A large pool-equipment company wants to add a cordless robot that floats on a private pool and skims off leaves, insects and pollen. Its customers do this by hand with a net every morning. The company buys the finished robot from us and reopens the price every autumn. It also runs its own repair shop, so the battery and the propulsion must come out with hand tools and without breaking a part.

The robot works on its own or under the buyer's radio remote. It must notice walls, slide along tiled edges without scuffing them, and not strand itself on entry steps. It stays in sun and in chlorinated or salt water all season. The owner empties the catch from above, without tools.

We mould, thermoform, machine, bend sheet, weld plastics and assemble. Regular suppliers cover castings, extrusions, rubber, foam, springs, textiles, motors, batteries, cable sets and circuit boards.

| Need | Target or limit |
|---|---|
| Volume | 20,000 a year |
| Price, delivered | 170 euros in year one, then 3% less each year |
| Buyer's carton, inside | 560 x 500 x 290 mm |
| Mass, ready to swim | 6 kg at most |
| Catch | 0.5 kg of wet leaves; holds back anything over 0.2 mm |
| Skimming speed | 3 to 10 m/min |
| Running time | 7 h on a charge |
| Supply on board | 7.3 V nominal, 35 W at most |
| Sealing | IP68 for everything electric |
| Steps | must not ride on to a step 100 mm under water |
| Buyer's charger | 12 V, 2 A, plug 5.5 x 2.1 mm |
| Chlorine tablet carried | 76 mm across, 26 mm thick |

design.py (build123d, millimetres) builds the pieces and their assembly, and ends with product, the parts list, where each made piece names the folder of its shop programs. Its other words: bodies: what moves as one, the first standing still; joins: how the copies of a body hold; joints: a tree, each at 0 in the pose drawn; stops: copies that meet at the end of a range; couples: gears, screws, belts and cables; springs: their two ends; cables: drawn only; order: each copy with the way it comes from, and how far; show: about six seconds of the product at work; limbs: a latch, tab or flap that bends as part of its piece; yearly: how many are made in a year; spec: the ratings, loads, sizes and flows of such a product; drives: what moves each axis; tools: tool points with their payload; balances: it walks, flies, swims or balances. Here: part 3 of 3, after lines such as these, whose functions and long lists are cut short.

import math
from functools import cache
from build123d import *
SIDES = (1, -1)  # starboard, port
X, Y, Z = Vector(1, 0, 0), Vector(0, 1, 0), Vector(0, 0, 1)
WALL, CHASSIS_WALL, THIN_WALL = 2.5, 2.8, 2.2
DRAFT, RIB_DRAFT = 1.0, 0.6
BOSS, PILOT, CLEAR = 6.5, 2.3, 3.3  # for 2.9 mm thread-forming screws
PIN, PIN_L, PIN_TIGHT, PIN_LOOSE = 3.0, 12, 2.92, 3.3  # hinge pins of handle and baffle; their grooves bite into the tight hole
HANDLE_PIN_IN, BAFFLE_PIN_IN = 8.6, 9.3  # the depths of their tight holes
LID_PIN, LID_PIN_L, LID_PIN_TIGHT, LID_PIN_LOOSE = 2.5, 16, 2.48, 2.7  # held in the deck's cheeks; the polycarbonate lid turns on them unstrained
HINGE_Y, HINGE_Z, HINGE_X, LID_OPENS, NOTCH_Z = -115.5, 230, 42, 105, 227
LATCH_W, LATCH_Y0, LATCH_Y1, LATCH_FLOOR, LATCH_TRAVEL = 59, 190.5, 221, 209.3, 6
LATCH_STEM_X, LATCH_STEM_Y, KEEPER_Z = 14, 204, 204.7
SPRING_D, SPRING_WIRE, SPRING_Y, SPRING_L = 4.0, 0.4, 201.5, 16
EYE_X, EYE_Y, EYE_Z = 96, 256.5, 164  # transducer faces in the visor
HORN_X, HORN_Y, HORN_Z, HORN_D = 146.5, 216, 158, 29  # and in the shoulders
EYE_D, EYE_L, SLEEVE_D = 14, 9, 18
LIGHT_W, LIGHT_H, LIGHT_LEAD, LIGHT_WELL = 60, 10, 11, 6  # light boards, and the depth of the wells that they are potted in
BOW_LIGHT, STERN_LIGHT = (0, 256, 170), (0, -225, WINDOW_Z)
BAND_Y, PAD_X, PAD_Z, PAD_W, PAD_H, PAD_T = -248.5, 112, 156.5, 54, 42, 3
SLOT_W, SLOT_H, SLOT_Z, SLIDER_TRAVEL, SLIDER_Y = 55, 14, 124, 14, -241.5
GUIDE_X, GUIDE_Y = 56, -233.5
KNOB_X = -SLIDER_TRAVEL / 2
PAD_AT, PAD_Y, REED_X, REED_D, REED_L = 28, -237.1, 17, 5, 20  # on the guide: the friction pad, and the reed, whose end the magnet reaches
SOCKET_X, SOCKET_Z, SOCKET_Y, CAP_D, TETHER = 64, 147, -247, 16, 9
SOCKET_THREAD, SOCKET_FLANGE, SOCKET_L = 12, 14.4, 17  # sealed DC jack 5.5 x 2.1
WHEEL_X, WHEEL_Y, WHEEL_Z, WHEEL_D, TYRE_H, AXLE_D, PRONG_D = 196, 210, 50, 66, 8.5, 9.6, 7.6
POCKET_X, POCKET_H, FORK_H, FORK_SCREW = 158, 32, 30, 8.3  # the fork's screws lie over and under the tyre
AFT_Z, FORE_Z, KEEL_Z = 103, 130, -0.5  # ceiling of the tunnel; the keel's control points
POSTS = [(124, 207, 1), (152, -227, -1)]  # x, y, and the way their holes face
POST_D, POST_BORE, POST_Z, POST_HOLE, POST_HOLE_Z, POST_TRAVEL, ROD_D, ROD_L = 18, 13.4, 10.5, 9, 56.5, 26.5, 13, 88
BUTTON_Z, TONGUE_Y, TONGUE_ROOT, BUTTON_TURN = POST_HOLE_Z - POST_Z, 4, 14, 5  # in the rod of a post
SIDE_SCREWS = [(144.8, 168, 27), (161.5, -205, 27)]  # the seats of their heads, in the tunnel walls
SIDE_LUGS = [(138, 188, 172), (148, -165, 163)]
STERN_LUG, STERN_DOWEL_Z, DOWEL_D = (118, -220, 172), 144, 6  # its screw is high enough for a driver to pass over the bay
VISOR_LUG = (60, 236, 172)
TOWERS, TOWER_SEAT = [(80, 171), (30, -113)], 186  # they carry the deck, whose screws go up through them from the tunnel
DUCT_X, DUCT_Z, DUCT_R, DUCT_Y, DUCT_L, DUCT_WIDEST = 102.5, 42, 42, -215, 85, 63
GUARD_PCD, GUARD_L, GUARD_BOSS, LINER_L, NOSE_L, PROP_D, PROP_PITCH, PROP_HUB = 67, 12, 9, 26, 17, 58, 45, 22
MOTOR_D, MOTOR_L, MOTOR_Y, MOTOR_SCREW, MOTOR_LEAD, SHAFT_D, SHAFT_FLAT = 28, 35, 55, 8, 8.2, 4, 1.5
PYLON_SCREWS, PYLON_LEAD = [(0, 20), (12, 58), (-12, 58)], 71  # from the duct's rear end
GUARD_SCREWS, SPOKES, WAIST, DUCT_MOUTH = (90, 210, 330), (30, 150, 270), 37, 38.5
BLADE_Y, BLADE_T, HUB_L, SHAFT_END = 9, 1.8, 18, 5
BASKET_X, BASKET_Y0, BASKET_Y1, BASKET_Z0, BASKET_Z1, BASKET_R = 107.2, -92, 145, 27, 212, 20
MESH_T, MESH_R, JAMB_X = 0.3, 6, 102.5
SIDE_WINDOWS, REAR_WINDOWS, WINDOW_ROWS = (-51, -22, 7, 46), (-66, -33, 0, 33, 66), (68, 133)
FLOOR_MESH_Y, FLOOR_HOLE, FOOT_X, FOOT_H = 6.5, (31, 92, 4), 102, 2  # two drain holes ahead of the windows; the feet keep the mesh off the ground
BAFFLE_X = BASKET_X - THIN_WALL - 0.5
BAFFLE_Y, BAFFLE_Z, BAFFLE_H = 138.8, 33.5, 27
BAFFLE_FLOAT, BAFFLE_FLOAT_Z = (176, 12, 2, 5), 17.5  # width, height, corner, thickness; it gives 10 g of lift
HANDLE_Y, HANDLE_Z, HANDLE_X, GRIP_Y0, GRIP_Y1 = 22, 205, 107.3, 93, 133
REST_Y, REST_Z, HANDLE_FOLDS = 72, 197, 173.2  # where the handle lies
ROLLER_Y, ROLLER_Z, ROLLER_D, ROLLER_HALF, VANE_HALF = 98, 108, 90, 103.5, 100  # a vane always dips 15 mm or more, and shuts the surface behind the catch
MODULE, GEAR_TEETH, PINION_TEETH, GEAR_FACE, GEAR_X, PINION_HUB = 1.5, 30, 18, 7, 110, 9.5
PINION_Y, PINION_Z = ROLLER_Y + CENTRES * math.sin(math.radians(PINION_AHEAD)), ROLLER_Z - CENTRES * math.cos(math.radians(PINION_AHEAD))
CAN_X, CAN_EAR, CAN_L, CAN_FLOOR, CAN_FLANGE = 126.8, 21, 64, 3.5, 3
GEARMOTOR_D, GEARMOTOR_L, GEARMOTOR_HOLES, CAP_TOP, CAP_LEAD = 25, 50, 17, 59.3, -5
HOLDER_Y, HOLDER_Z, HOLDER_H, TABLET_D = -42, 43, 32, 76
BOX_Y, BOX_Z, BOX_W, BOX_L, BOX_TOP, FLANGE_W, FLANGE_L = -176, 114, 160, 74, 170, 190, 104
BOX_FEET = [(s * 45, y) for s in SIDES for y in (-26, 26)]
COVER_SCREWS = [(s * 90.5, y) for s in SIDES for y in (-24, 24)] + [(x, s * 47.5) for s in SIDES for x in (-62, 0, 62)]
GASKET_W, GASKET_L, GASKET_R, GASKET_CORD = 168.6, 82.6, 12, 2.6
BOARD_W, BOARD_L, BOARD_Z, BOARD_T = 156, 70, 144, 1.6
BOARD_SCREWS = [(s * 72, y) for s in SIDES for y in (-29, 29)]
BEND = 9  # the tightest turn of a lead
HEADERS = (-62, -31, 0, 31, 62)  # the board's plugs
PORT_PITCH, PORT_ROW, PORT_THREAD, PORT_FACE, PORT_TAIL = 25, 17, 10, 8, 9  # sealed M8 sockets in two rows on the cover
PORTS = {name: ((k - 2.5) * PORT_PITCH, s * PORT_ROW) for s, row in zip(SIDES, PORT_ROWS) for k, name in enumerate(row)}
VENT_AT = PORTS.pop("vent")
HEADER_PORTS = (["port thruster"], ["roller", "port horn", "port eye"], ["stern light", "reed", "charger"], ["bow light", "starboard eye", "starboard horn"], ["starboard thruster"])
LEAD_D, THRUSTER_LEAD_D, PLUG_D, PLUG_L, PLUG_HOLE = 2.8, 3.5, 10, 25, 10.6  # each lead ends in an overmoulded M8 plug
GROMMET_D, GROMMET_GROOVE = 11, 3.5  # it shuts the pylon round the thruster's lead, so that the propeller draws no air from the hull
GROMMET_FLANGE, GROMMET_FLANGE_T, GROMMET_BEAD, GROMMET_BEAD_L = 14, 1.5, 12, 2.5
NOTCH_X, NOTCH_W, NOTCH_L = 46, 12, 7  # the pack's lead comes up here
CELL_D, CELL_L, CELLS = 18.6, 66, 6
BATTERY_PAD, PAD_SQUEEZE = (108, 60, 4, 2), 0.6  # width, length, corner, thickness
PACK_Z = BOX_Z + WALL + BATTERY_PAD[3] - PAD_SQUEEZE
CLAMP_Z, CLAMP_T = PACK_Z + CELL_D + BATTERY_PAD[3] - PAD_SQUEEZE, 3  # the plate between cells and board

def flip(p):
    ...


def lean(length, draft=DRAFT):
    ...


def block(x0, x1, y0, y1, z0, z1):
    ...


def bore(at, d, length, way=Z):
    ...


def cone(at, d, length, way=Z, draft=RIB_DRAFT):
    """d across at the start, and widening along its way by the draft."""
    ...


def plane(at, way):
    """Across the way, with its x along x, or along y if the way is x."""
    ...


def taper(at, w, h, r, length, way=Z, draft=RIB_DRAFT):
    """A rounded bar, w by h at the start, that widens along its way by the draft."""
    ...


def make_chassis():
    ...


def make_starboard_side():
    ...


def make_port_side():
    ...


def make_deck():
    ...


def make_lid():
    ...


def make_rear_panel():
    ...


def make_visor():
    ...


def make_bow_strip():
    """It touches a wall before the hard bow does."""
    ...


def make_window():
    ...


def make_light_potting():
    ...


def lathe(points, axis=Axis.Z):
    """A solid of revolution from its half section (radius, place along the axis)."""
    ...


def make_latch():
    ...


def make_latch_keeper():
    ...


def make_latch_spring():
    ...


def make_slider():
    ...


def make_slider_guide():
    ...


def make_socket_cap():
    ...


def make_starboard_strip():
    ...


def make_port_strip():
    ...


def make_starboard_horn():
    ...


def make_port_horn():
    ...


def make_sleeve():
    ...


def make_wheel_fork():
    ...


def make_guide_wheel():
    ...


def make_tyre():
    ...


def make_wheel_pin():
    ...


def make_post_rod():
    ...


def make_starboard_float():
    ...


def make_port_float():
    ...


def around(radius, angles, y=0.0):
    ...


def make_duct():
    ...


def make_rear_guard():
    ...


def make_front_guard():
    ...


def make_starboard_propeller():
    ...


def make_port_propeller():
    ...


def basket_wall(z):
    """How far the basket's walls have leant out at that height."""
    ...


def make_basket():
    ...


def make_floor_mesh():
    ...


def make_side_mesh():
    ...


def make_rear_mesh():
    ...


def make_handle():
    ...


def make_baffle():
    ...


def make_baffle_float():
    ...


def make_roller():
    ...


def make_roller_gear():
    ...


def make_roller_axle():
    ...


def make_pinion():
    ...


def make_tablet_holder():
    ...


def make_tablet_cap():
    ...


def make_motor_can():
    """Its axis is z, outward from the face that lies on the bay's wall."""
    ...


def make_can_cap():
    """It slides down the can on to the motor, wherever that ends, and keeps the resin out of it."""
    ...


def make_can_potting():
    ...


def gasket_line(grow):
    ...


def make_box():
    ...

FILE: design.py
def make_box_cover():
    with BuildPart() as part:
        with BuildSketch():
            RectangleRounded(FLANGE_W, FLANGE_L, 16)
            with Locations(*COVER_SCREWS, VENT_AT):
                Circle(CLEAR / 2, mode=Mode.SUBTRACT)
            with Locations(*PORTS.values()):
                Circle(PORT_THREAD / 2 + 0.1, mode=Mode.SUBTRACT)
        extrude(amount=WALL)
        with BuildSketch():  # spigot
            RectangleRounded(BOX_W + 1.2, BOX_L + 1.2, 8.6)
            RectangleRounded(BOX_W - 2, BOX_L - 2, 7, mode=Mode.SUBTRACT)
        extrude(amount=-2.8)
        # ribs over the gasket keep the cover flat between its screws; the corners stay open to drain
        add([taper((0, y, WALL + 6), BOX_W - 10, 1.4, 0.6, 6.5, -Z) for y in (-GASKET_L / 2, 0, GASKET_L / 2)])
        add([taper((s * GASKET_W / 2, 0, WALL + 6), 1.4, BOX_L - 4, 0.6, 6.5, -Z) for s in SIDES])
    return part.part


def make_gasket():
    path = gasket_line(0)
    with BuildPart() as part:
        with BuildSketch(Plane(path @ 0, z_dir=path % 0)):
            Circle(GASKET_CORD / 2)
        sweep(path=path)
    return part.part


def make_battery_pad():
    with BuildPart() as part:
        with BuildSketch():
            RectangleRounded(*BATTERY_PAD[:3])
        extrude(amount=BATTERY_PAD[3])
    return part.part


def make_battery_clamp():
    """It presses the pack between its pads, holds the cells' ends, and is a hard wall under the board's pins."""
    half = BOX_L / 2 - 0.2
    with BuildPart() as part:
        add(taper((0, 0, 0), BOARD_W, 2 * half, 8, CLAMP_T, Z, -DRAFT))
        add([taper((0, s * (half - 1.2), 0.5), 124, 2, 0, 14, -Z, -RIB_DRAFT) for s in SIDES])
        add([taper((x * CELL_D, s * (CELL_L / 2 + 1.5), 0.5), 1.6, 2.6, 0, 12, -Z, -RIB_DRAFT) for s in SIDES for x in (-2.5, -0.5, 1.5)])
        add([cone((x, y, BOARD_Z - CLAMP_Z), BOSS, 4, -Z) for x, y in BOARD_SCREWS])
        add([cone((x, y, -1), CLEAR - 0.1, 9) for x, y in BOARD_SCREWS] + [taper((NOTCH_X, 5.2 - BOARD_L / 2, 0), NOTCH_W + 2, 9.4, 1, CLAMP_T)], mode=Mode.SUBTRACT)
    return part.part


def make_main_board():
    with BuildPart() as part:
        with BuildSketch():
            RectangleRounded(BOARD_W, BOARD_L, 7)
            with Locations(*BOARD_SCREWS):
                Circle(1.6, mode=Mode.SUBTRACT)
            with Locations((NOTCH_X, -BOARD_L / 2)):
                RectangleRounded(NOTCH_W, 2 * NOTCH_L, 1, mode=Mode.SUBTRACT)
        extrude(amount=BOARD_T)
    return part.part


def make_light_board():
    with BuildPart() as part:
        with BuildSketch():
            RectangleRounded(LIGHT_W, LIGHT_H, 2)
        extrude(amount=BOARD_T)
    return part.part


# ---- bought parts

def make_screw(d, length, head, high, pointed=True):
    tip = [(0.1 * d, -length), (d / 2, 0.8 * d - length)] if pointed else [(0.38 * d, -length), (d / 2, 0.12 * d - length)]
    with BuildPart() as part:
        add(lathe([(0, -length), *tip, (d / 2, 0), (head / 2, 0), (head / 2, 0.55 * high), (0.32 * head, high), (0, high)]))
        with BuildSketch(Plane.XY.offset(high)):  # cross recess
            Rectangle(0.5 * head, 0.12 * head)
            Rectangle(0.12 * head, 0.5 * head)
        extrude(amount=-0.6 * high, mode=Mode.SUBTRACT)
    return part.part


def make_grooved_pin(d, length, head=0.0):
    """Three grooves raise the ridges that hold it; they are left off."""
    r = d / 2
    end = [(r, length), (head / 2, length), (0.45 * head, length + 0.3 * d), (0.25 * head, length + 0.55 * d), (0, length + 0.65 * d)] if head else [(r, length - 0.3), (r - 0.3, length), (0, length)]
    return lathe([(0, 0), (r - 0.3, 0), (r, 0.3), *end])


def make_thruster_stator():
    y0 = MOTOR_Y - MOTOR_L
    with BuildPart() as part:  # potted windings, with a water-lubricated bush at each end of the rotor's tunnel
        add(lathe([(2.04, y0), (MOTOR_D / 2 - 2, y0), (MOTOR_D / 2, y0 + 2), (MOTOR_D / 2, MOTOR_Y), (0, MOTOR_Y), (0, MOTOR_Y - 3), (2.04, MOTOR_Y - 3), (2.04, MOTOR_Y - 8.8), (6.5, MOTOR_Y - 8.8), (6.5, y0 + 5.8), (2.04, y0 + 5.8)], Axis.Y))
        add([bore((s * MOTOR_SCREW, MOTOR_Y, 0), 3, 7, -Y) for s in SIDES], mode=Mode.SUBTRACT)
    return part.part


def make_thruster_rotor():
    y0, r = MOTOR_Y - MOTOR_L, SHAFT_D / 2
    with BuildPart() as part:  # encapsulated magnet on a stainless shaft
        add(lathe([(1.25, SHAFT_END), (r, SHAFT_END), (r, y0 + 6), (6, y0 + 6), (6, MOTOR_Y - 9), (r, MOTOR_Y - 9), (r, MOTOR_Y - 4), (0, MOTOR_Y - 4), (0, SHAFT_END + 7.5), (1.25, SHAFT_END + 7.5)], Axis.Y))
        add(block(-3, 3, 0, HUB_L - 2.5, SHAFT_FLAT, 3), mode=Mode.SUBTRACT)
    return part.part


def make_gearmotor():
    r = GEARMOTOR_D / 2
    with BuildPart() as part:  # its face is at z = 0, the shaft points to -z
        add(lathe([(2.04, -2.4), (3.5, -2.4), (3.5, 0), (r, 0), (r, 19), (r - 0.3, 19), (r - 0.3, GEARMOTOR_L), (3.2, GEARMOTOR_L), (3.2, GEARMOTOR_L + 2), (0, GEARMOTOR_L + 2), (0, 8), (3.2, 8), (3.2, 3), (2.04, 3)]))
        add([bore((0, s * GEARMOTOR_HOLES / 2, 0), 2.46, 5) for s in SIDES], mode=Mode.SUBTRACT)  # the cores of two M3 holes
        add([block(4, 6, s * 6 - 0.2, s * 6 + 0.2, GEARMOTOR_L - 1, GEARMOTOR_L + 4) for s in SIDES])
    return part.part


def make_gearmotor_shaft():
    end = GEAR_X + 0.5 - CAN_X - CAN_FLOOR
    with BuildPart() as part:
        add(lathe([(0, end), (1.7, end), (2, end + 0.3), (2, 3.1), (3, 3.1), (3, 7.9), (0, 7.9)]))
        add(block(SHAFT_FLAT, 3, -3, 3, end - 1, end + PINION_HUB), mode=Mode.SUBTRACT)
    return part.part


def make_retainer():
    return lathe([(SHAFT_D / 2 - 0.03, 0.7), (SHAFT_D / 2 - 0.03, 0.95), (3.3, 2), (4.85, 2), (4.85, 1.75), (3.4, 1.75)])


def make_shaft_seal():
    """Its rubber jacket is a quarter of a millimetre over the bore; the water presses it on to its shoulder."""
    return lathe([(1.9, 1), (3, 0.2), (3, 2.6), (4.6, 2.6), (4.6, 0), (5.62, 0), (5.62, 4), (2.3, 4)])


def make_bush():
    return lathe([(4, 1), (7.5, 1), (7.5, 0), (5, 0), (5, -3.7), (4.6, -4.5), (4, -4.5)])


def make_grommet():
    """Its origin is under its flange. The hole squeezes it on to the lead; the slit by which it goes round the lead is left off."""
    r, body, flange, bead, tip = THRUSTER_LEAD_D / 2, GROMMET_D / 2, GROMMET_FLANGE / 2, GROMMET_BEAD / 2, -GROMMET_GROOVE - GROMMET_BEAD_L
    return lathe([(r, GROMMET_FLANGE_T), (flange - 0.5, GROMMET_FLANGE_T), (flange, GROMMET_FLANGE_T - 0.5), (flange, 0), (body, 0), (body, -GROMMET_GROOVE), (bead, -GROMMET_GROOVE), (body - 1, tip), (r, tip)])


def make_transducer():
    return lathe([(0, 0), (EYE_D / 2 - 0.5, 0), (EYE_D / 2, -0.5), (EYE_D / 2, -EYE_L), (0, -EYE_L)], Axis.Y)


def make_pack():
    with BuildPart() as part:  # six cells side by side in a sleeve, the protection board at one end
        with BuildSketch(Plane.XZ):
            with Locations((0, CELL_D / 2)):
                with GridLocations(CELL_D, 1, CELLS, 1):
                    Circle(CELL_D / 2)
                Rectangle((CELLS - 1) * CELL_D, CELL_D - 4)
                with Locations((CELLS * CELL_D / 2, 0)):
                    Rectangle(8, 12)
        extrude(amount=CELL_L / 2, both=True)
    return part.part


def hexagon(flats, z0, z1, hole):
    with BuildPart() as part:
        with BuildSketch(Plane.XY.offset(z0)):
            RegularPolygon(flats / 2, 6, major_radius=False)
            Circle(hole / 2, mode=Mode.SUBTRACT)
        extrude(amount=z1 - z0)
    return part.part


def make_nut(flats, high, thread):
    return hexagon(flats, 0, high, thread)


def make_port():
    """Fitted from inside; the O-ring in its flange is left off."""
    r = PORT_THREAD / 2
    with BuildPart() as part:
        add(lathe([(0, -PORT_TAIL), (3.6, -PORT_TAIL), (4, -2), (6.5, -2), (6.5, 0), (r, 0), (r, PORT_FACE - 0.4), (r - 0.4, PORT_FACE), (4, PORT_FACE), (4, 1), (2.6, 1), (2.6, PORT_FACE - 1), (0, PORT_FACE - 1)]))
    return part.part


def make_plug():
    """Its origin is on the socket's face."""
    r = PLUG_D / 2
    return lathe([(0, -0.8), (2.7, -0.8), (2.7, -6), (4, -6), (4, 0), (r, 0), (r, 7), (r - 0.6, 7), (r - 0.6, 8), (r - 0.2, 8), (r - 0.5, 18), (3.4, 19), (2.8, PLUG_L), (0, PLUG_L)])


def make_socket():
    """Its back is overmoulded on its lead; the gasket under its flange is left off."""
    r, flange = SOCKET_THREAD / 2, SOCKET_FLANGE / 2
    return lathe([(0, -SOCKET_L), (3, -SOCKET_L), (5, -12), (5, -8), (r, -8), (r, 0), (flange, 0), (flange, 2), (2.85, 2), (2.85, -7), (1, -7), (1, 0.5), (0, 0.5)])


def make_disc(d, h, edge):
    return lathe([(0, 0), (d / 2, 0), (d / 2, h - edge), (d / 2 - edge, h), (0, h)])


# ---- where things go

def facing(at, way):
    """The place of a piece whose z looks that way."""
    return plane(at, way).location


def driven(points, way):
    """The places of screws that bear at these points and run that way."""
    return [facing(at, -Vector(way)) for at in points]


def paired(points, way):
    """The same for starboard screws and their port twins."""
    return driven(points, way) + driven([flip(tuple(p)) for p in points], flip(tuple(way)))


def outboard(x, y, z):
    """The place of a piece whose z looks away from the middle of the boat, its flat up."""
    return Plane((x, y, z), x_dir=Z, z_dir=(math.copysign(1, x), 0, 0)).location


def on_basket(at, way):
    """The place of a mesh inside a leaning wall of the basket; at: on the wall's outside, as it would stand upright."""
    normal = Vector(way) - Z * lean(1)
    return Plane(Vector(at) + Vector(way) * (basket_wall(at[2]) - THIN_WALL), x_dir=Z.cross(way), z_dir=-normal).location


DUCTS = [Vector(s * DUCT_X, DUCT_Y, DUCT_Z) for s in SIDES]
WHEELS = [Location((s * WHEEL_X, WHEEL_Y, WHEEL_Z), (0, 0, 90 - 90 * s)) for s in SIDES]
RODS = [(s * x, y, way) for x, y, way in POSTS for s in SIDES]
EYES = [(s * x, y, z) for x, y, z in ((EYE_X, EYE_Y, EYE_Z), (HORN_X, HORN_Y, HORN_Z)) for s in SIDES]
LIGHTS = [facing(BOW_LIGHT, Y), facing(STERN_LIGHT, -Y)]
CAN = outboard(-CAN_X, PINION_Y, PINION_Z)

SOCKET = Vector(SOCKET_X, SOCKET_Y, SOCKET_Z)
SLIDER = Vector(0, SLIDER_Y + 0.1, SLOT_Z)
REED = Vector(REED_X, GUIDE_Y + 2 + REED_D / 2, SLOT_Z)
SPRING = Vector(0, SPRING_Y, KEEPER_Z + 2.3)
COVER_Z, MESH_Z, INSIDE_Z = BOX_TOP + WALL, sum(WINDOW_ROWS) / 2, AFT_Z + CHASSIS_WALL

if __name__ == "__main__":
    screw, side_screw = make_screw(2.9, 9.5, 5.5, 2.41), make_screw(3.5, 13, 6.6, 2.9)
    guard_screw, board_screw = make_screw(2.2, 16, 4.2, 1.83), make_screw(2.9, 16, 5.5, 2.41)
    long_screw, motor_screw, hub_screw = make_screw(2.9, 25, 5.5, 2.41), make_screw(3, 10, 5.6, 2.4, False), make_screw(2.5, 8, 5, 2.1, False)
    pin, handle_pin, lid_pin = make_grooved_pin(PIN, PIN_L), make_grooved_pin(PIN, PIN_L, 5.25), make_grooved_pin(LID_PIN, LID_PIN_L)
    bush, battery_pad, port, port_nut, plug, light_potting = make_bush(), make_battery_pad(), make_port(), make_nut(12, 2.5, PORT_THREAD), make_plug(), make_light_potting()
    fork, wheel, tyre, wheel_pin, rod = make_wheel_fork(), make_guide_wheel(), make_tyre(), make_wheel_pin(), make_post_rod()
    duct, rear_guard, front_guard, stator, rotor = make_duct(), make_rear_guard(), make_front_guard(), make_thruster_stator(), make_thruster_rotor()
    sleeve, transducer, light_board, side_mesh, grommet = make_sleeve(), make_transducer(), make_light_board(), make_side_mesh(), make_grommet()
    assembly = Compound(children=[
        Location() * make_chassis(),  # Chassis-1
        Location() * make_starboard_side(),  # Starboard side-1
        Location() * make_port_side(),  # Port side-1
        *[place * side_screw for place in paired(SIDE_SCREWS + SIDE_LUGS, X)],  # Side screw
        Location() * make_starboard_float(),  # Starboard float-1
        Location() * make_port_float(),  # Port float-1
        Location() * make_starboard_strip(),  # Starboard strip-1
        Location() * make_port_strip(),  # Port strip-1
        Location() * make_starboard_horn(),  # Starboard horn-1
        Location() * make_port_horn(),  # Port horn-1
        *[Location(at) * sleeve for at in EYES],  # Sleeve
        *[Location(at) * transducer for at in EYES],  # Transducer
        *[place * fork for place in WHEELS],  # Wheel fork
        *[place * screw for place in paired([(POCKET_X + WALL, WHEEL_Y, WHEEL_Z + s * FORK_SCREW) for s in SIDES], -X)],  # Fork screw
        *[place * wheel for place in WHEELS],  # Guide wheel
        *[place * tyre for place in WHEELS],  # Tyre
        *[place * wheel_pin for place in WHEELS],  # Wheel pin
        *[Location((x, y, POST_Z), (0, 0, 90 - 90 * way)) * rod for x, y, way in RODS],  # Post rod
        Location() * make_visor(),  # Visor-1
        Location() * make_bow_strip(),  # Bow strip-1
        *[place * screw for place in paired([VISOR_LUG], Y)],  # Visor screw
        *[place * Location((0, 0, -BOARD_T)) * light_board for place in LIGHTS],  # Light board
        *[place * light_potting for place in LIGHTS],  # Light potting
        Location() * make_rear_panel(),  # Rear panel-1
        *[place * screw for place in paired([STERN_LUG], -Y)],  # Panel screw
        Location(SLIDER) * make_slider(),  # Slider-1
        facing(SLIDER + (KNOB_X, -1, 0), Y) * make_disc(8, 3, 0.2),  # Magnet-1
        Location((0, GUIDE_Y, SLOT_Z)) * make_slider_guide(),  # Slider guide-1
        *[place * screw for place in paired([(GUIDE_X, GUIDE_Y + 2, SLOT_Z - 2)], -Y)],  # Guide screw
        facing((PAD_AT, PAD_Y, SLOT_Z), Y) * lathe([(0, 0), (0, -3), (4.2, -3), (5, 0)]),  # Friction pad-1
        facing(REED - X * (REED_L / 2), X) * make_disc(REED_D, REED_L, 0.5),  # Reed switch-1
        facing(SOCKET, -Y) * make_socket(),  # Socket-1
        facing(SOCKET + Y * WALL, Y) * make_nut(14, 2, SOCKET_THREAD),  # Socket nut-1
        Location(SOCKET) * make_socket_cap(),  # Socket cap-1
        *[Location(at) * duct for at in DUCTS],  # Duct
        *[place * side_screw for place in paired([(DUCT_X + x, DUCT_Y + y, INSIDE_Z) for x, y in PYLON_SCREWS], -Z)],  # Pylon screw
        *[Location((at.X, at.Y + PYLON_LEAD, INSIDE_Z)) * grommet for at in DUCTS],  # Grommet
        *[Location(at) * stator for at in DUCTS],  # Thruster stator
        *[Location(at) * rotor for at in DUCTS],  # Thruster rotor
        *[Location(at) * front_guard for at in DUCTS],  # Front guard
        *[place * motor_screw for place in driven([at + (s * MOTOR_SCREW, MOTOR_Y + 2 * WALL, 0) for at in DUCTS for s in SIDES], -Y)],  # Motor screw
        Location(DUCTS[0]) * make_starboard_propeller(),  # Starboard propeller-1
        Location(DUCTS[1]) * make_port_propeller(),  # Port propeller-1
        *[place * hub_screw for place in driven([at + Y * 2.6 for at in DUCTS], Y)],  # Hub screw
        *[Location(at) * rear_guard for at in DUCTS],  # Rear guard
        *[place * guard_screw for place in driven([at + p for at in DUCTS for p in around(GUARD_PCD / 2, GUARD_SCREWS, -2)], Y)],  # Guard screw
        CAN * make_motor_can(),  # Motor can-1
        CAN * Location((0, 0, -3)) * make_shaft_seal(),  # Shaft seal-1
        CAN * Location((0, 0, CAN_FLOOR)) * make_gearmotor(),  # Gearmotor-1
        CAN * Location((0, 0, CAN_FLOOR)) * make_gearmotor_shaft(),  # Gearmotor shaft-1
        CAN * make_can_cap(),  # Can cap-1
        CAN * make_can_potting(),  # Can potting-1
        *[place * screw for place in driven([(-CAN_X - CAN_FLANGE, PINION_Y + s * CAN_EAR, PINION_Z) for s in SIDES], X)],  # Can screw
        outboard(-GEAR_X - 0.5, PINION_Y, PINION_Z) * make_pinion(),  # Pinion-1
        outboard(-GEAR_X - 0.5, PINION_Y, PINION_Z) * make_retainer(),  # Retainer-1
        Location((0, BOX_Y, 0)) * make_box(),  # Box-1
        *[place * screw for place in driven([(x, BOX_Y + y, AFT_Z) for x, y in BOX_FEET], Z)],  # Box screw
        *[Location((0, BOX_Y, z)) * battery_pad for z in (BOX_Z + WALL, CLAMP_Z - BATTERY_PAD[3])],  # Battery pad
        Location((0, BOX_Y, PACK_Z)) * make_pack(),  # Battery pack-1
        Location((0, BOX_Y, CLAMP_Z)) * make_battery_clamp(),  # Battery clamp-1
        Location((0, BOX_Y, BOARD_Z)) * make_main_board(),  # Main board-1
        *[place * board_screw for place in driven([(x, BOX_Y + y, BOARD_Z + BOARD_T) for x, y in BOARD_SCREWS], -Z)],  # Board screw
        Location((0, BOX_Y, BOX_TOP - 1)) * make_gasket(),  # Gasket-1
        Location((0, BOX_Y, BOX_TOP)) * make_box_cover(),  # Box cover-1
        *[place * screw for place in driven([(x, BOX_Y + y, COVER_Z) for x, y in COVER_SCREWS], -Z)],  # Cover screw
        *[Location((x, BOX_Y + y, BOX_TOP)) * port for x, y in PORTS.values()],  # Box socket
        *[Location((x, BOX_Y + y, COVER_Z)) * port_nut for x, y in PORTS.values()],  # Box socket nut
        *[Location((x, BOX_Y + y, BOX_TOP + PORT_FACE)) * plug for x, y in PORTS.values()],  # Plug
        Location((VENT_AT[0], BOX_Y + VENT_AT[1], COVER_Z)) * make_disc(10, 0.3, 0.1),  # Vent-1
        Location() * make_deck(),  # Deck-1
        *[place * long_screw for place in paired([(x, y, TOWER_SEAT) for x, y in TOWERS], Z)],  # Deck screw
        Location() * make_window(),  # Window-1
        Location() * make_latch(),  # Latch-1
        facing(SPRING, Y) * make_latch_spring(),  # Latch spring-1
        Location((0, LATCH_STEM_Y, KEEPER_Z)) * make_latch_keeper(),  # Latch keeper-1
        *[place * screw for place in paired([(LATCH_STEM_X, LATCH_STEM_Y, KEEPER_Z - 2)], Z)],  # Keeper screw
        Location() * make_lid(),  # Lid-1
        *[outboard(s * (HINGE_X - LID_PIN_L / 2), HINGE_Y, HINGE_Z) * lid_pin for s in SIDES],  # Lid pin
        Location() * make_basket(),  # Basket-1
        Location((0, FLOOR_MESH_Y, BASKET_Z0 - MESH_T)) * make_floor_mesh(),  # Floor mesh-1
        *[on_basket((s * BASKET_X, -1.5, MESH_Z), X * s) * side_mesh for s in SIDES],  # Side mesh
        on_basket((0, BASKET_Y0, MESH_Z), -Y) * make_rear_mesh(),  # Rear mesh-1
        Location((0, HOLDER_Y, HOLDER_Z)) * make_tablet_holder(),  # Tablet holder-1
        Location((0, HOLDER_Y, HOLDER_Z + HOLDER_H)) * make_tablet_cap(),  # Tablet cap-1
        Location((0, HANDLE_Y, HANDLE_Z)) * make_handle(),  # Handle-1
        *[outboard(s * (HANDLE_X - HANDLE_PIN_IN), HANDLE_Y, HANDLE_Z) * handle_pin for s in SIDES],  # Handle pin
        Location((0, BAFFLE_Y, BAFFLE_Z)) * make_baffle(),  # Baffle-1
        facing((0, BAFFLE_Y + 0.5, BAFFLE_Z + BAFFLE_FLOAT_Z), -Y) * make_baffle_float(),  # Baffle float-1
        *[outboard(s * (BAFFLE_X - BAFFLE_PIN_IN), BAFFLE_Y, BAFFLE_Z) * pin for s in SIDES],  # Baffle pin
        *[outboard(s * (GEAR_X - 1.27), ROLLER_Y, ROLLER_Z) * bush for s in SIDES],  # Bush
        Location((0, ROLLER_Y, ROLLER_Z)) * make_roller(),  # Roller-1
        outboard(GEAR_X, ROLLER_Y, ROLLER_Z) * make_roller_axle(),  # Roller axle-1
        outboard(-GEAR_X, ROLLER_Y, ROLLER_Z) * make_roller_gear(),  # Roller gear-1
        *[place * long_screw for place in paired([(GEAR_X + WALL, ROLLER_Y, ROLLER_Z)], -X)],  # Roller screw
    ])


# ---- the product

WHITE, BEIGE, BLACK, GREY, SMOKE = "#f1f1ef plastic", "#d2b096 plastic", "#17171a plastic", "#767885 plastic", "#0b0c0f plastic"
THRUSTER = "wet-rotor brushless thruster motor 28 x 35, potted, with two M3 inserts, IPX8, 7.4 V 15 W"
GEARMOTOR = "spur gear motor 25 x 52, 1:34, 7.4 V 3 W, 170 rpm, with a stainless D shaft 4 x 20"
HULLS, EACH_PORT = ("starboard", "port"), range(1, len(PORTS) + 1)


def made(material, finish, *names, **more):
    return {name: {"folder": name.lower().replace(" ", "_"), "material": material, "finish": finish, **more} for name in names}


def stainless(size, *names):
    """Grade A4, for chlorine and salt."""
    return {name: {"bought": size, "finish": "stainless steel"} for name in names}


def thread(male, d, pitch, start, end):
    return {"male": male, "d": d, "pitch": pitch, "from": list(start), "to": list(end)}


def patched(name, d, pitch, length, grams):
    """A screw that shakes or turns with a thruster."""
    return {name: {"bought": f"pan head screw M{d} x {length}, ISO 7045, stainless A4, with a locking patch to DIN 267-28", "finish": "stainless steel", "material": "stainless steel 316",
                   "grams": grams, "threads": [thread(True, d, pitch, (0, 0, 0), (0, 0, -length))]}}


def copies(name, *numbers):
    return [f"{name}-{k}" for k in numbers]


def put(names, way=None, travel=30, **more):
    step = {"put": [names] if isinstance(names, str) else names, **more}
    return step if way is None else {**step, "from": list(way), "travel": travel}


def group(name, *steps_of_it):
    return {"group": name, "steps": list(steps_of_it)}


def hinge(name, on, at, axis, **more):
    return {"name": name, "type": "hinge", "on": on, "moves": name, "at": list(at), "axis": list(axis), **more}


def slide(name, at, axis, travel, **more):
    return {**hinge(name, "frame", at, axis, range=[0, travel], **more), "type": "slide"}


def lead(d, start, end, points, finish="black rubber"):
    """A cable through these points; start and end are its directions there. Between them a point may bring a direction of its own."""
    places = [Vector(p[:3]) for p in points]
    chords = [b - a for a, b in zip(places, places[1:])]
    ways = [start, *(p[3] if len(p) > 3 else (a / a.length**2 + b / b.length**2).normalized() for p, a, b in zip(points[1:], chords, chords[1:])), end]
    return {"d": d, "finish": finish, "through": [["frame", [round(v, 1) for v in at], [round(v, 2) for v in way]] for at, way in zip(places, ways)]}


def plugged(port, toward):
    """Out of a plug, and over in a quarter turn that way."""
    (x, y), way, r = PORTS[port], Vector(toward).normalized(), BEND + 2.5
    top = Vector(x, BOX_Y + y, BOX_TOP + PORT_FACE + PLUG_L)
    return [tuple(top), (*(top + (way + Z) * r), way)]


def forward(s, a, b):
    """The way of a lead round the basket's bay and along it, over the float; a and b: its place in the bundle."""
    return [(s * x, y, z) for x, y, z in ((101 + a, -170 - a, 202 + b), (124 + a, -135, 184 + b), (138 + a, -75, 173 + b), (143 + a, 15, 170 + b))]


def loom(port, header):
    """From a socket to its plug on the board, with a loop that lets the cover lift 70 mm."""
    (x, y), h, top = PORTS[port], HEADERS[header], BOX_TOP - 6
    s, way = math.copysign(1, y), math.copysign(1, h - x if abs(h - x) > 5 else -x)
    points = [(x, y, BOX_TOP - PORT_TAIL), (x + 5.5 * way, y - 4 * s, top - 9.8, Vector(0.8 * way, -0.6 * s, 0)), (h + 22 * way, 7 * s, top - 3, X * way), (h + 29 * way, 0, top - 1, Y * -s),
              (h + 22 * way, -7 * s, top, X * -way), (h + 7 * way, 0, top, X * -way), (h, 0, top - 7, -Z), (h, 0, BOARD_Z + BOARD_T + 1)]
    return lead(1.8, -Z, -Z, [(a, BOX_Y + b, *rest) for a, b, *rest in points], "grey rubber")


def harness():
    leads = []
    for s, hull in zip(SIDES, HULLS):
        x, y, z = s * DUCT_X, DUCT_Y + PYLON_LEAD, DUCT_Z + MOTOR_LEAD
        leads += [lead(THRUSTER_LEAD_D, Z, -Y, plugged(f"{hull} thruster", (s, 0.4)) + [(s * 97, -146, 194), (x, y, 160, -Z), (x, y, z + 12, -Z), (x, y - 12, z, -Y), (x, DUCT_Y + MOTOR_Y, z)]),
                  lead(LEAD_D, Z, Y, plugged(f"{hull} horn", (s, -1)) + [(s * 68, -174, 213)] + forward(s, -2, 2) + [(s * 144, 125, 168), (s * HORN_X, HORN_Y - 32, HORN_Z + 3), (s * HORN_X, HORN_Y - EYE_L, HORN_Z)]),
                  lead(LEAD_D, Z, Y, plugged(f"{hull} eye", (s, -1)) + [(s * 42, -178, 216), (s * 70, -178, 214)] + forward(s, 2, 2) + [(s * 141, 125, 172), (s * 125, 178, 166), (s * 99, 220, EYE_Z), (s * EYE_X, EYE_Y - EYE_L, EYE_Z)])]
    cap, low = -CAN_X - CAP_TOP, PINION_Z + CAP_LEAD
    (_, bow_y, bow_z), (_, stern_y, stern_z) = BOW_LIGHT, STERN_LIGHT
    service_loop = [(14, -176, 198), (40, -176, 184, X), (86, -177, 184, X), (102, -193, 184, -Y), (86, -209, 184, -X), (32, -208, 184, -X), (LIGHT_LEAD, -207, stern_z - 10, Z)]  # the deck lifts 200 mm on it
    return leads + [
        lead(LEAD_D, Z, Y, plugged("bow light", (1, 0.3)) + forward(1, 0, -1.5) + [(142.5, 125, 165), (122, 176, 171), (60, 207, 175), (LIGHT_LEAD + 6, 226, bow_z), (LIGHT_LEAD, bow_y - LIGHT_WELL - 4, bow_z, Y), (LIGHT_LEAD, bow_y - BOARD_T, bow_z)]),
        lead(LEAD_D, Z, X, plugged("roller", (-1, 0.3)) + forward(-1, 0, -1.5) + [(-151, 80, 168), (-162, 104, 166), (-166, PINION_Y, 152, -Z), (-172, PINION_Y, 118), (-190, PINION_Y, 96),
                                                                               (cap - BEND, PINION_Y, low + BEND, -Z), (cap, PINION_Y, low, X), (-CAN_X - CAN_FLOOR - GEARMOTOR_L, PINION_Y, low)]),
        lead(LEAD_D, Z, -Y, plugged("stern light", (1, 0.8)) + service_loop + [(LIGHT_LEAD, -217, stern_z, -Y), (LIGHT_LEAD, stern_y + BOARD_T, stern_z)]),
        lead(LEAD_D, Z, X, plugged("reed", -Y) + [(-37, -224, 196), (-30, -235, 170), (-19, -229, 139), (REED.X - REED_L / 2, REED.Y, REED.Z)]),
        lead(LEAD_D, Z, -Y, plugged("charger", (1, -0.7)) + [(37, -224, 196), (32, -235, 170), (38, -227, 152), (SOCKET_X - 10, SOCKET_Y + SOCKET_L + 10, SOCKET_Z, X), (SOCKET_X, SOCKET_Y + SOCKET_L, SOCKET_Z)]),
        *[loom(port, header) for header, ports in enumerate(HEADER_PORTS) for port in ports],
        *[lead(d, Z, -Z, [(x, BOX_Y - 31.5, PACK_Z + CELL_D), (x, BOX_Y - 31.5, 156, Z), (x + 1.5, BOX_Y - 22, 165.5, Y), (x, BOX_Y - 12.5, 156, -Z), (x, BOX_Y - 12.5, BOARD_Z + BOARD_T + 1)], f"{colour} rubber")
          for x, d, colour in ((NOTCH_X - 4, 2.2, "red"), (NOTCH_X, 2.2, "black"), (NOTCH_X + 4, 1.2, "white"))],
    ]


def eye_steps(k):
    return [group(f"eye {k}", put(f"Sleeve-{k}"), put(f"Transducer-{k}", Y, 15)), put(f"@eye {k}", -Y, 20)]


def side_steps(k):
    name, out = HULLS[k - 1].capitalize(), X * SIDES[k - 1]
    return [group(f"{HULLS[k - 1]} side", put(f"{name} side-1"), put(f"{name} horn-1", Y, 60), *eye_steps(k + 2), put(f"{name} strip-1", out, 30),
                  put(f"Wheel fork-{k}", out, 70), put(copies("Fork screw", 2 * k - 1, 2 * k), out, 60),
                  group(f"wheel {k}", put(f"Guide wheel-{k}"), put(f"Tyre-{k}", in_place="opened")), put(f"@wheel {k}", out, 80), put(f"Wheel pin-{k}", Z, 40)),
            put(f"@{HULLS[k - 1]} side", path=[list(out * 4.5 + Z * 7), list(out * 130)]),  # its lower edge goes down behind the keel's lip
            put(copies("Side screw", 4 * k - 3, 4 * k - 2), path=[list(out * -40), [0, 0, -60]]), put(copies("Side screw", 4 * k - 1, 4 * k), -out, 25)]


def thruster_steps(k):
    return [group(f"thruster {k}", put(f"Duct-{k}"), put([f"Thruster stator-{k}", f"Thruster rotor-{k}"], -Y, 60), put(f"Front guard-{k}", Y, 35),
                  put(copies("Motor screw", 2 * k - 1, 2 * k), Y, 50), put(f"{HULLS[k - 1].capitalize()} propeller-1", -Y, 25), put(f"Hub screw-{k}", -Y, 15),
                  put(f"Rear guard-{k}", -Y, 15), put(copies("Guard screw", *range(3 * k - 2, 3 * k + 1)), -Y, 20)),
            put(f"@thruster {k}", -Z, 110), put(copies("Pylon screw", *range(3 * k - 2, 3 * k + 1)), Z, 20), put(f"Grommet-{k}", Z, 15)]


product = {
    "name": "Cordless pool surface skimmer",
    "yearly": 20000,
    "pieces": {
        **made("ASA", WHITE, "Chassis", "Deck", "Duct"),
        **made("ASA", BEIGE, "Starboard side", "Port side", "Rear panel", "Starboard horn", "Port horn", "Wheel fork", "Guide wheel"),
        **made("acetal (POM)", BEIGE, "Wheel pin", "Post rod"),
        **made("ASA", BLACK, "Latch"),
        **made("PC", BLACK, "Lid"),
        **made("PC", SMOKE, "Visor", "Window"),
        **made("TPE", "black rubber", "Starboard strip", "Port strip", "Bow strip", "Tyre"),
        **made("silicone", "black rubber", "Sleeve", "Socket cap"),
        **made("silicone", "#c8503c rubber", "Gasket"),
        **made("foam", "#e6e6e0 plastic", "Starboard float", "Port float"),  # closed-cell EPP beads of 40 g a litre
        **made("foam", "black rubber", "Battery pad", "Baffle float"),
        **made("ASA", GREY, "Rear guard", "Front guard"),
        **made("PA6-GF30", GREY, "Starboard propeller", "Port propeller"),
        **made("ASA", "#f2600f plastic", "Slider"),
        **made("ABS", "#4a4c52 plastic", "Slider guide", "Latch keeper", "Motor can", "Can cap"),
        **made("ABS V0", "#4a4c52 plastic", "Box", "Box cover", "Battery clamp"),
        **made("PP", "#8b8a80 plastic", "Basket", "Tablet holder", "Tablet cap"),
        **made("PP", BLACK, "Floor mesh", "Side mesh", "Rear mesh"),
        **made("PP", "#33353a plastic", "Baffle"),
        **made("ABS", "#c9c9cc plastic", "Handle"),
        **made("ABS", "#33353a plastic", "Roller"),
        **made("acetal (POM)", "#eeeae0 plastic", "Roller gear", "Roller axle", "Pinion"),
        **made("stainless steel 304", "stainless steel", "Latch spring"),
        **made("FR4", "#1d6b3a plastic", "Main board", "Light board"),
        **stainless("TAPPING 2.9x9.5", "Fork screw", "Visor screw", "Panel screw", "Guide screw", "Can screw", "Box screw", "Cover screw", "Keeper screw"),
        **stainless("TAPPING 2.9x16", "Board screw"),
        **stainless("TAPPING 2.2x16", "Guard screw"),
        **stainless("TAPPING 3.5x13", "Side screw", "Pylon screw"),
        **stainless("TAPPING 2.9x25", "Roller screw", "Deck screw"),
        **patched("Motor screw", 3, 0.5, 10, 0.8),
        **patched("Hub screw", 2.5, 0.45, 8, 0.5),
        **{name: {"bought": f"{kind}, stainless A4", "finish": "stainless steel", "material": "stainless steel 316"} for name, kind in (
            ("Lid pin", "half-length taper-grooved pin 2.5 x 16, ISO 8745"), ("Handle pin", "grooved pin 3 x 12, round head, ISO 8746"), ("Baffle pin", "centre-grooved pin 3 x 12, ISO 8742"))},
        "Retainer": {"bought": "push-on retaining clip for a 4 mm shaft, 9.7 x 1.3, stainless", "finish": "stainless steel", "material": "stainless spring steel 301", "grams": 0.1},
        "Socket": {"bought": "sealed DC panel socket 5.5 x 2.1, M12 x 1, IP68 unmated, 3 A, with gasket and overmoulded lead", "finish": BLACK, "material": "PA6", "grams": 6,
                   "threads": [thread(True, SOCKET_THREAD, 1, (0, 0, 0), (0, 0, -8))]},
        **{name: {"bought": f"thin panel nut M{d} x {pitch}, hexagon {d + 2}, stainless A4", "finish": "stainless steel", "material": "stainless steel 316", "threads": [thread(False, d, pitch, (0, 0, 0), (0, 0, high))]}
           for name, d, pitch, high in (("Socket nut", SOCKET_THREAD, 1, 2), ("Box socket nut", PORT_THREAD, 0.75, 2.5))},
        "Magnet": {"bought": "MAGNET 8x3"},
        "Friction pad": {"bought": "FOOT 10x3"},
        "Reed switch": {"bought": "potted reed switch 5 x 20, normally open, 25 to 30 AT, 0.5 A, with leads", "finish": BLACK, "material": "ABS", "grams": 1},
        "Transducer": {"bought": "closed-face ultrasonic transducer 14 x 9, 40 kHz, IP68, with leads", "finish": "black paint", "material": "aluminium", "grams": 3},
        "Thruster stator": {"bought": THRUSTER, "finish": "#55575e plastic", "material": "PBT-GF30", "grams": 62,
                            "threads": [thread(False, 3, 0.5, (s * MOTOR_SCREW, MOTOR_Y, 0), (s * MOTOR_SCREW, MOTOR_Y - 7, 0)) for s in SIDES]},
        "Thruster rotor": {"bought": THRUSTER, "finish": "stainless steel", "material": "stainless steel 316", "grams": 20,
                           "threads": [thread(False, 2.5, 0.45, (0, SHAFT_END, 0), (0, SHAFT_END + 7.5, 0))]},
        "Gearmotor": {"bought": GEARMOTOR, "finish": "zinc steel", "material": "steel", "grams": 82},
        "Gearmotor shaft": {"bought": GEARMOTOR, "finish": "stainless steel", "material": "stainless steel 316", "grams": 3},
        "Shaft seal": {"bought": "rotary shaft seal 4 x 11 x 4, FKM", "finish": "black rubber", "material": "rubber FKM", "grams": 0.5},
        "Grommet": {"bought": "split rubber grommet 11 x 3.5, for a 3.5 mm panel, EPDM", "finish": "black rubber", "material": "rubber EPDM", "grams": 0.8},
        "Bush": {"bought": "flanged plain bush 8 x 10 x 5.5, flange 15, UHMW-PE", "finish": "#4a4c52 plastic", "material": "HDPE", "grams": 0.4},
        "Battery pack": {"bought": "lithium-ion pack 2S3P 18650, 7.3 V 7.8 Ah, with protection board and thermistor", "finish": "#2f62c4 plastic", "grams": 300},
        "Box socket": {"bought": "circular panel socket M8 A, 3 contacts, 3 A, rear mount M10 x 0.75, IP68, potted, with O-ring and wires", "finish": "stainless steel", "material": "stainless steel 316", "grams": 5,
                       "threads": [thread(True, PORT_THREAD, 0.75, (0, 0, 0), (0, 0, PORT_FACE)), thread(False, 8, 1, (0, 0, PORT_FACE), (0, 0, 1))]},
        "Plug": {"bought": "circular cable plug M8 A, 3 pins, 3 A, straight, keyed, IP68, overmoulded on its lead", "finish": BLACK, "material": "PA6", "grams": 4, "threads": [thread(True, 8, 1, (0, 0, 0), (0, 0, -6))]},
        **{name: {"bought": f"two-part polyurethane potting resin, {ml} ml", "finish": BLACK, "grams": round(1.1 * ml, 1)} for name, ml in (("Light potting", 2.5), ("Can potting", 2.4))},
        "Vent": {"bought": "self-adhesive pressure vent on polyester backing, 10 mm, IP68", "finish": WHITE, "material": "PET", "grams": 0.1},
    },
    "bodies": {
        "frame": ["Chassis-1"],
        **{f"{hull} propeller": [f"{hull.capitalize()} propeller-1", f"Thruster rotor-{k}", f"Hub screw-{k}"] for k, hull in enumerate(HULLS, 1)},
        **{f"{hull} wheel": [f"Guide wheel-{k}", f"Tyre-{k}"] for k, hull in enumerate(HULLS, 1)},
        **{f"post {k}": [f"Post rod-{k}"] for k in range(1, 5)},
        "slider": ["Slider-1", "Magnet-1"],
        "latch": ["Latch-1", "Latch keeper-1", *copies("Keeper screw", 1, 2)],
        "lid": ["Lid-1"],
        "basket": ["Basket-1", "Floor mesh-1", *copies("Side mesh", 1, 2), "Rear mesh-1", "Tablet holder-1", "Tablet cap-1", *copies("Bush", 1, 2)],
        "handle": ["Handle-1", *copies("Handle pin", 1, 2)],
        "baffle": ["Baffle-1", "Baffle float-1", *copies("Baffle pin", 1, 2)],
        "roller": ["Roller-1", "Roller axle-1", "Roller gear-1", *copies("Roller screw", 1, 2)],
        "pinion": ["Pinion-1", "Retainer-1", "Gearmotor shaft-1"],
    },
    "joins": [
        *[join for k, name in enumerate(("Starboard", "Port"), 1) for join in (
            [f"{name} float-1", "Chassis-1", "press"], [f"{name} strip-1", f"{name} side-1", "snap"], [f"{name} horn-1", f"{name} side-1", "glue"],
            [f"Sleeve-{k}", "Visor-1", "press"], [f"Sleeve-{k + 2}", f"{name} horn-1", "press"], [f"Tyre-{k}", f"Guide wheel-{k}", "press"],
            [f"Wheel pin-{k}", f"Wheel fork-{k}", "snap"], [f"Lid pin-{k}", "Deck-1", "press"], [f"Handle pin-{k}", "Handle-1", "press"],
            [f"Baffle pin-{k}", "Baffle-1", "press"], [f"Bush-{k}", "Basket-1", "press"], [f"Side mesh-{k}", "Basket-1", "weld"], [f"Grommet-{k}", "Chassis-1", "press"])],
        *[[f"Transducer-{k}", f"Sleeve-{k}", "press"] for k in range(1, 5)],
        ["Floor mesh-1", "Basket-1", "weld"], ["Rear mesh-1", "Basket-1", "weld"], ["Tablet holder-1", "Basket-1", "snap"], ["Tablet cap-1", "Tablet holder-1", "snap"], ["Baffle float-1", "Baffle-1", "press"],
        *[[f"Light potting-{k}", other, "glue"] for k, well in enumerate(("Visor-1", "Window-1"), 1) for other in (well, f"Light board-{k}")], ["Can potting-1", "Motor can-1", "glue"],
        ["Bow strip-1", "Visor-1", "snap"], ["Window-1", "Deck-1", "glue"], ["Magnet-1", "Slider-1", "glue"], ["Friction pad-1", "Slider guide-1", "glue"], ["Reed switch-1", "Slider guide-1", "glue"],
        ["Socket cap-1", "Rear panel-1", "snap"], ["Shaft seal-1", "Motor can-1", "press"], ["Can cap-1", "Motor can-1", "glue"], ["Pinion-1", "Gearmotor shaft-1", "press"],
        ["Retainer-1", "Gearmotor shaft-1", "press"],  # its teeth bite into the shaft
        # Pads and vent are self-adhesive: the pack peels off its pad to be changed
        ["Battery pad-1", "Box-1", "glue"], ["Battery pack-1", "Battery pad-1", "glue"], ["Battery pad-2", "Battery clamp-1", "glue"], ["Vent-1", "Box cover-1", "glue"],
    ],
    "joints": [  # a post clicks into two places, POST_TRAVEL apart; with its button held in, it pulls right out
        *[hinge(f"{hull} propeller", "frame", at + Y * BLADE_Y, Y) for hull, at in zip(HULLS, DUCTS)],
        *[hinge(f"{hull} wheel", "frame", place.position, Z) for hull, place in zip(HULLS, WHEELS)],
        *[slide(f"post {k}", (x, y, POST_HOLE_Z), -Z, ROD_L, comes_out=True, lifted=True, after={f"button {k}": BUTTON_TURN}, holds_by=[f"Post rod-{k}", "Chassis-1"]) for k, (x, y, _) in enumerate(RODS, 1)],
        slide("slider", SLIDER, X, SLIDER_TRAVEL, holds_by=["Friction pad-1", "Slider-1"]),
        slide("latch", (0, LATCH_STEM_Y, LATCH_FLOOR), Y, LATCH_TRAVEL),
        hinge("lid", "frame", (0, HINGE_Y, HINGE_Z), X, range=[0, LID_OPENS], after={"latch": LATCH_TRAVEL}, holds_by="hand"),
        slide("basket", (0, HANDLE_Y, BASKET_Z0), Z, BASKET_Z1 - BASKET_Z0 + 30, comes_out=True, after={"latch": LATCH_TRAVEL, "lid": LID_OPENS}, holds_by="hand"),
        hinge("handle", "basket", (0, HANDLE_Y, HANDLE_Z), X, range=[0, HANDLE_FOLDS], after={"latch": LATCH_TRAVEL, "lid": LID_OPENS}, holds_by="hand"),
        hinge("baffle", "basket", (0, BAFFLE_Y, BAFFLE_Z), X, range=[0, 70], holds_by="load"),
        hinge("roller", "basket", (0, ROLLER_Y, ROLLER_Z), X),
        hinge("pinion", "frame", (-GEAR_X, PINION_Y, PINION_Z), X),
    ],
    "stops": [
        {"joint": "lid", "at": 0, "between": ["Lid-1", "Deck-1"]}, {"joint": "lid", "at": LID_OPENS, "between": ["Lid-1", "Deck-1"]},
        {"joint": "latch", "at": 0, "between": ["Latch-1", "Deck-1"]}, {"joint": "latch", "at": LATCH_TRAVEL, "between": ["Latch-1", "Deck-1"]},
        {"joint": "slider", "at": 0, "between": ["Slider-1", "Rear panel-1"]}, {"joint": "slider", "at": SLIDER_TRAVEL, "between": ["Slider-1", "Rear panel-1"]},
        {"joint": "handle", "at": 0, "between": ["Handle-1", "Basket-1"]}, {"joint": "handle", "at": HANDLE_FOLDS, "between": ["Handle-1", "Basket-1"]},
        {"joint": "baffle", "at": 0, "between": ["Baffle-1", "Basket-1"]}, {"joint": "basket", "at": 0, "between": ["Basket-1", "Chassis-1"]},
    ],
    "couples": [{"follows": "pinion", "drive": "roller", "ratio": -GEAR_TEETH / PINION_TEETH, "between": ["Pinion-1", "Roller gear-1"]}],
    "limbs": [{"name": f"button {k}", "of": f"Post rod-{k}", "box": [[-6, TONGUE_Y - 0.2, TONGUE_ROOT + 1], [6, 10, BUTTON_Z + 6.5]],
               "at": [x, y + way * (TONGUE_Y + 1.2), POST_Z + TONGUE_ROOT + 1], "axis": [way, 0, 0], "range": [0, BUTTON_TURN]} for k, (x, y, way) in enumerate(RODS, 1)]
    + [{"name": "cap", "of": "Socket cap-1", "box": [[-CAP_D / 2 - 0.3, -5, -9], [9, 1, 9]], "at": [SOCKET_X - CAP_D / 2 - 0.3, BAND_Y - 1.6, SOCKET_Z], "axis": [0, 0, -1], "range": [0, 110]}],
    "springs": [{"copy": "Latch spring-1", "from": ["latch", list(SPRING)], "to": ["frame", list(SPRING + Y * SPRING_L)]}],
    # Rails: VBAT, 7.3 V from the pack (5 A peak, fused 7 A); VSW, the same after the power transistor, which the reed switch turns on softly; +3V3, 0.15 A, from VSW;
    # VLIGHT, from VSW or the adapter, behind a 0.25 A resettable fuse; VPING and AVDD, filtered from VSW and +3V3 for the sonar.
    # The slider is the stop: with its magnet away from the reed, VSW and all three drives are dead.
    # Charging: a 12 V 2 A adapter, the socket, a 3 A fuse and a TP5100, which gives 2 A up to 8.4 V, ends the charge, and charges only from 0 to 45 C, whether the slider is on or off.
    # Port and starboard thruster: a sensorless controller and three MOSFET half bridges each (2 A), three cores of 0.25 mm2. Roller motor: DRV8231 (1.5 A at stall), two cores of 0.25 mm2.
    # Transducers: 140 V peak to peak from one transformer, heard in turn through a band-pass amplifier; screened pairs. Lights: three cores each. Reed switch: two cores.
    # Each of the eleven leads has an M8 plug and a socket of its own on the box. Pack: plus, minus and thermistor, inside the box. No brakes, encoders or fans.
    # Run time: it skims at 3 to 10 m/min with the propellers at 800 to 1200 rpm, and takes 5 to 8 W of its 57 Wh with roller and board; the drives' ratings are for turning and backing off.
    "cables": harness(),
    "drives": [
        *[{"joint": f"{hull} propeller", "by": [f"Thruster stator-{k}", f"Thruster rotor-{k}"], "rated": 0.02, "peak": 0.05, "speed": 12000} for k, hull in enumerate(HULLS, 1)],
        {"joint": "roller", "by": ["Gearmotor-1", "Gearmotor shaft-1"], "rated": 0.14, "peak": 0.5, "speed": 612},
    ],
    "tools": [{"on": "Basket-1", "at": [0, HANDLE_Y, BASKET_Z0 + 40], "payload_kg": 0.5}],
    "balances": True,  # it swims
    "order": [
        put("Chassis-1"),
        put(["Starboard float-1", "Port float-1"], Z, 220),
        group("roller drive", put("Motor can-1"), put("Shaft seal-1", X, 10), put(["Gearmotor-1", "Gearmotor shaft-1"], -X, 85), put("Can cap-1", -X, 15), put("Can potting-1", in_place="poured")),

        put("@roller drive", -X, 100), put(copies("Can screw", 1, 2), -X, 100), put("Pinion-1", X, 15), put("Retainer-1", X, 10),
        *side_steps(1), *side_steps(2), *thruster_steps(1), *thruster_steps(2),
        group("stern", put("Rear panel-1"), put("Socket-1", -Y, 25), put("Socket nut-1", Y, 20), put("Socket cap-1", -Y, 10),
              group("knob", put("Slider-1"), put("Magnet-1", Y, 10)), put("@knob", Y, 30),
              group("guide", put("Slider guide-1"), put("Friction pad-1", -Y, 10), put("Reed switch-1", Y, 10)), put("@guide", Y, 30), put(copies("Guide screw", 1, 2), Y, 15)),
        put("@stern", -Y, 50), put(copies("Panel screw", 1, 2), Y, 15),
        group("visor", put("Visor-1"), put("Bow strip-1", Y, 30), *eye_steps(1), *eye_steps(2), put("Light board-1", -Y, 30), put("Light potting-1", in_place="poured")),
        put("@visor", Y, 50), put(copies("Visor screw", 1, 2), -Y, 15),
        group("box", put("Box-1"), put("Battery pad-1", Z, 60), put("Battery pack-1", Z, 60),
              group("clamp", put("Battery clamp-1"), put("Battery pad-2", -Z, 20)), put("@clamp", Z, 55), put("Main board-1", Z, 40), put(copies("Board screw", 1, 2, 3, 4), Z, 35), put("Gasket-1", Z, 10),
              group("cover", put("Box cover-1"), put(copies("Box socket", *EACH_PORT), -Z, 15), put(copies("Box socket nut", *EACH_PORT), Z, 15), put("Vent-1", Z, 10)),
              put("@cover", Z, 15), put(copies("Cover screw", *range(1, 11)), Z, 15)),
        put("@box", Z, 120), put(copies("Box screw", 1, 2, 3, 4), -Z, 15),  # it goes in shut and leak-tested
        put(copies("Plug", *EACH_PORT), Z, 20),
        group("basket", put("Basket-1"), put("Floor mesh-1", -Z, 10),
              *[put(name, path=[list(way * 10), [0, 0, 190]]) for name, way in (("Side mesh-1", -X), ("Side mesh-2", X), ("Rear mesh-1", Y))],
              group("cage", put("Tablet holder-1"), put("Tablet cap-1", Z, 10)), put("@cage", Z, 195), group("flap", put("Baffle-1"), put("Baffle float-1", -Y, 10)),
              put("@flap", path=[[0, -20, 0], [0, 0, 200]]), put("Baffle pin-1", X, 15), put("Baffle pin-2", -X, 15), put("Roller-1", Z, 155), put("Bush-1", X, 10), put("Bush-2", -X, 10),
              put("Roller axle-1", X, 25), put("Roller gear-1", -X, 25), put("Roller screw-1", X, 30), put("Roller screw-2", -X, 30),
              put("Handle-1", Z, 20), put("Handle pin-1", X, 15), put("Handle pin-2", -X, 15)),
        put("@basket", Z, 220),
        group("deck", put("Deck-1"), put("Window-1", -Y, 40), put("Light board-2", Y, 20), put("Light potting-2", in_place="poured"),
              put("Lid-1", Z, 45, turn={"at": [0, HINGE_Y, HINGE_Z], "axis": [1, 0, 0], "angle": 90}), put("Lid pin-1", X, 20), put("Lid pin-2", -X, 20),  # the lid goes in upright, tails first
              put("Latch-1", Z, 25), put("Latch spring-1", -Z, 15), put("Latch keeper-1", -Z, 15), put(copies("Keeper screw", 1, 2), -Z, 15)),
        put("@deck", Z, 90), put(copies("Deck screw", 1, 2, 3, 4), -Z, 200),
        put(copies("Post rod", 1, 2, 3, 4), -Z, 100),
    ],
    "show": [
        {"move": {"slider": SLIDER_TRAVEL}, "seconds": 0.4},
        {"light": True, "seconds": 0.2},
        {"move": {"starboard propeller": 1440, "port propeller": -1440, "roller": -360, "starboard wheel": 360, "port wheel": -360, "baffle": 70}, "seconds": 2.2, "steady": True},
        {"move": {"baffle": 0, "latch": LATCH_TRAVEL}, "seconds": 0.4},
        {"move": {"lid": LID_OPENS}, "seconds": 0.9},
        {"move": {"handle": 90}, "seconds": 0.5},
        {"move": {"basket": 150}, "seconds": 0.8},
    ],
    "spec": {"grams": 5200, "volts": 7.3, "watts": 35, "ip": 68, "run_hours": 7},
}
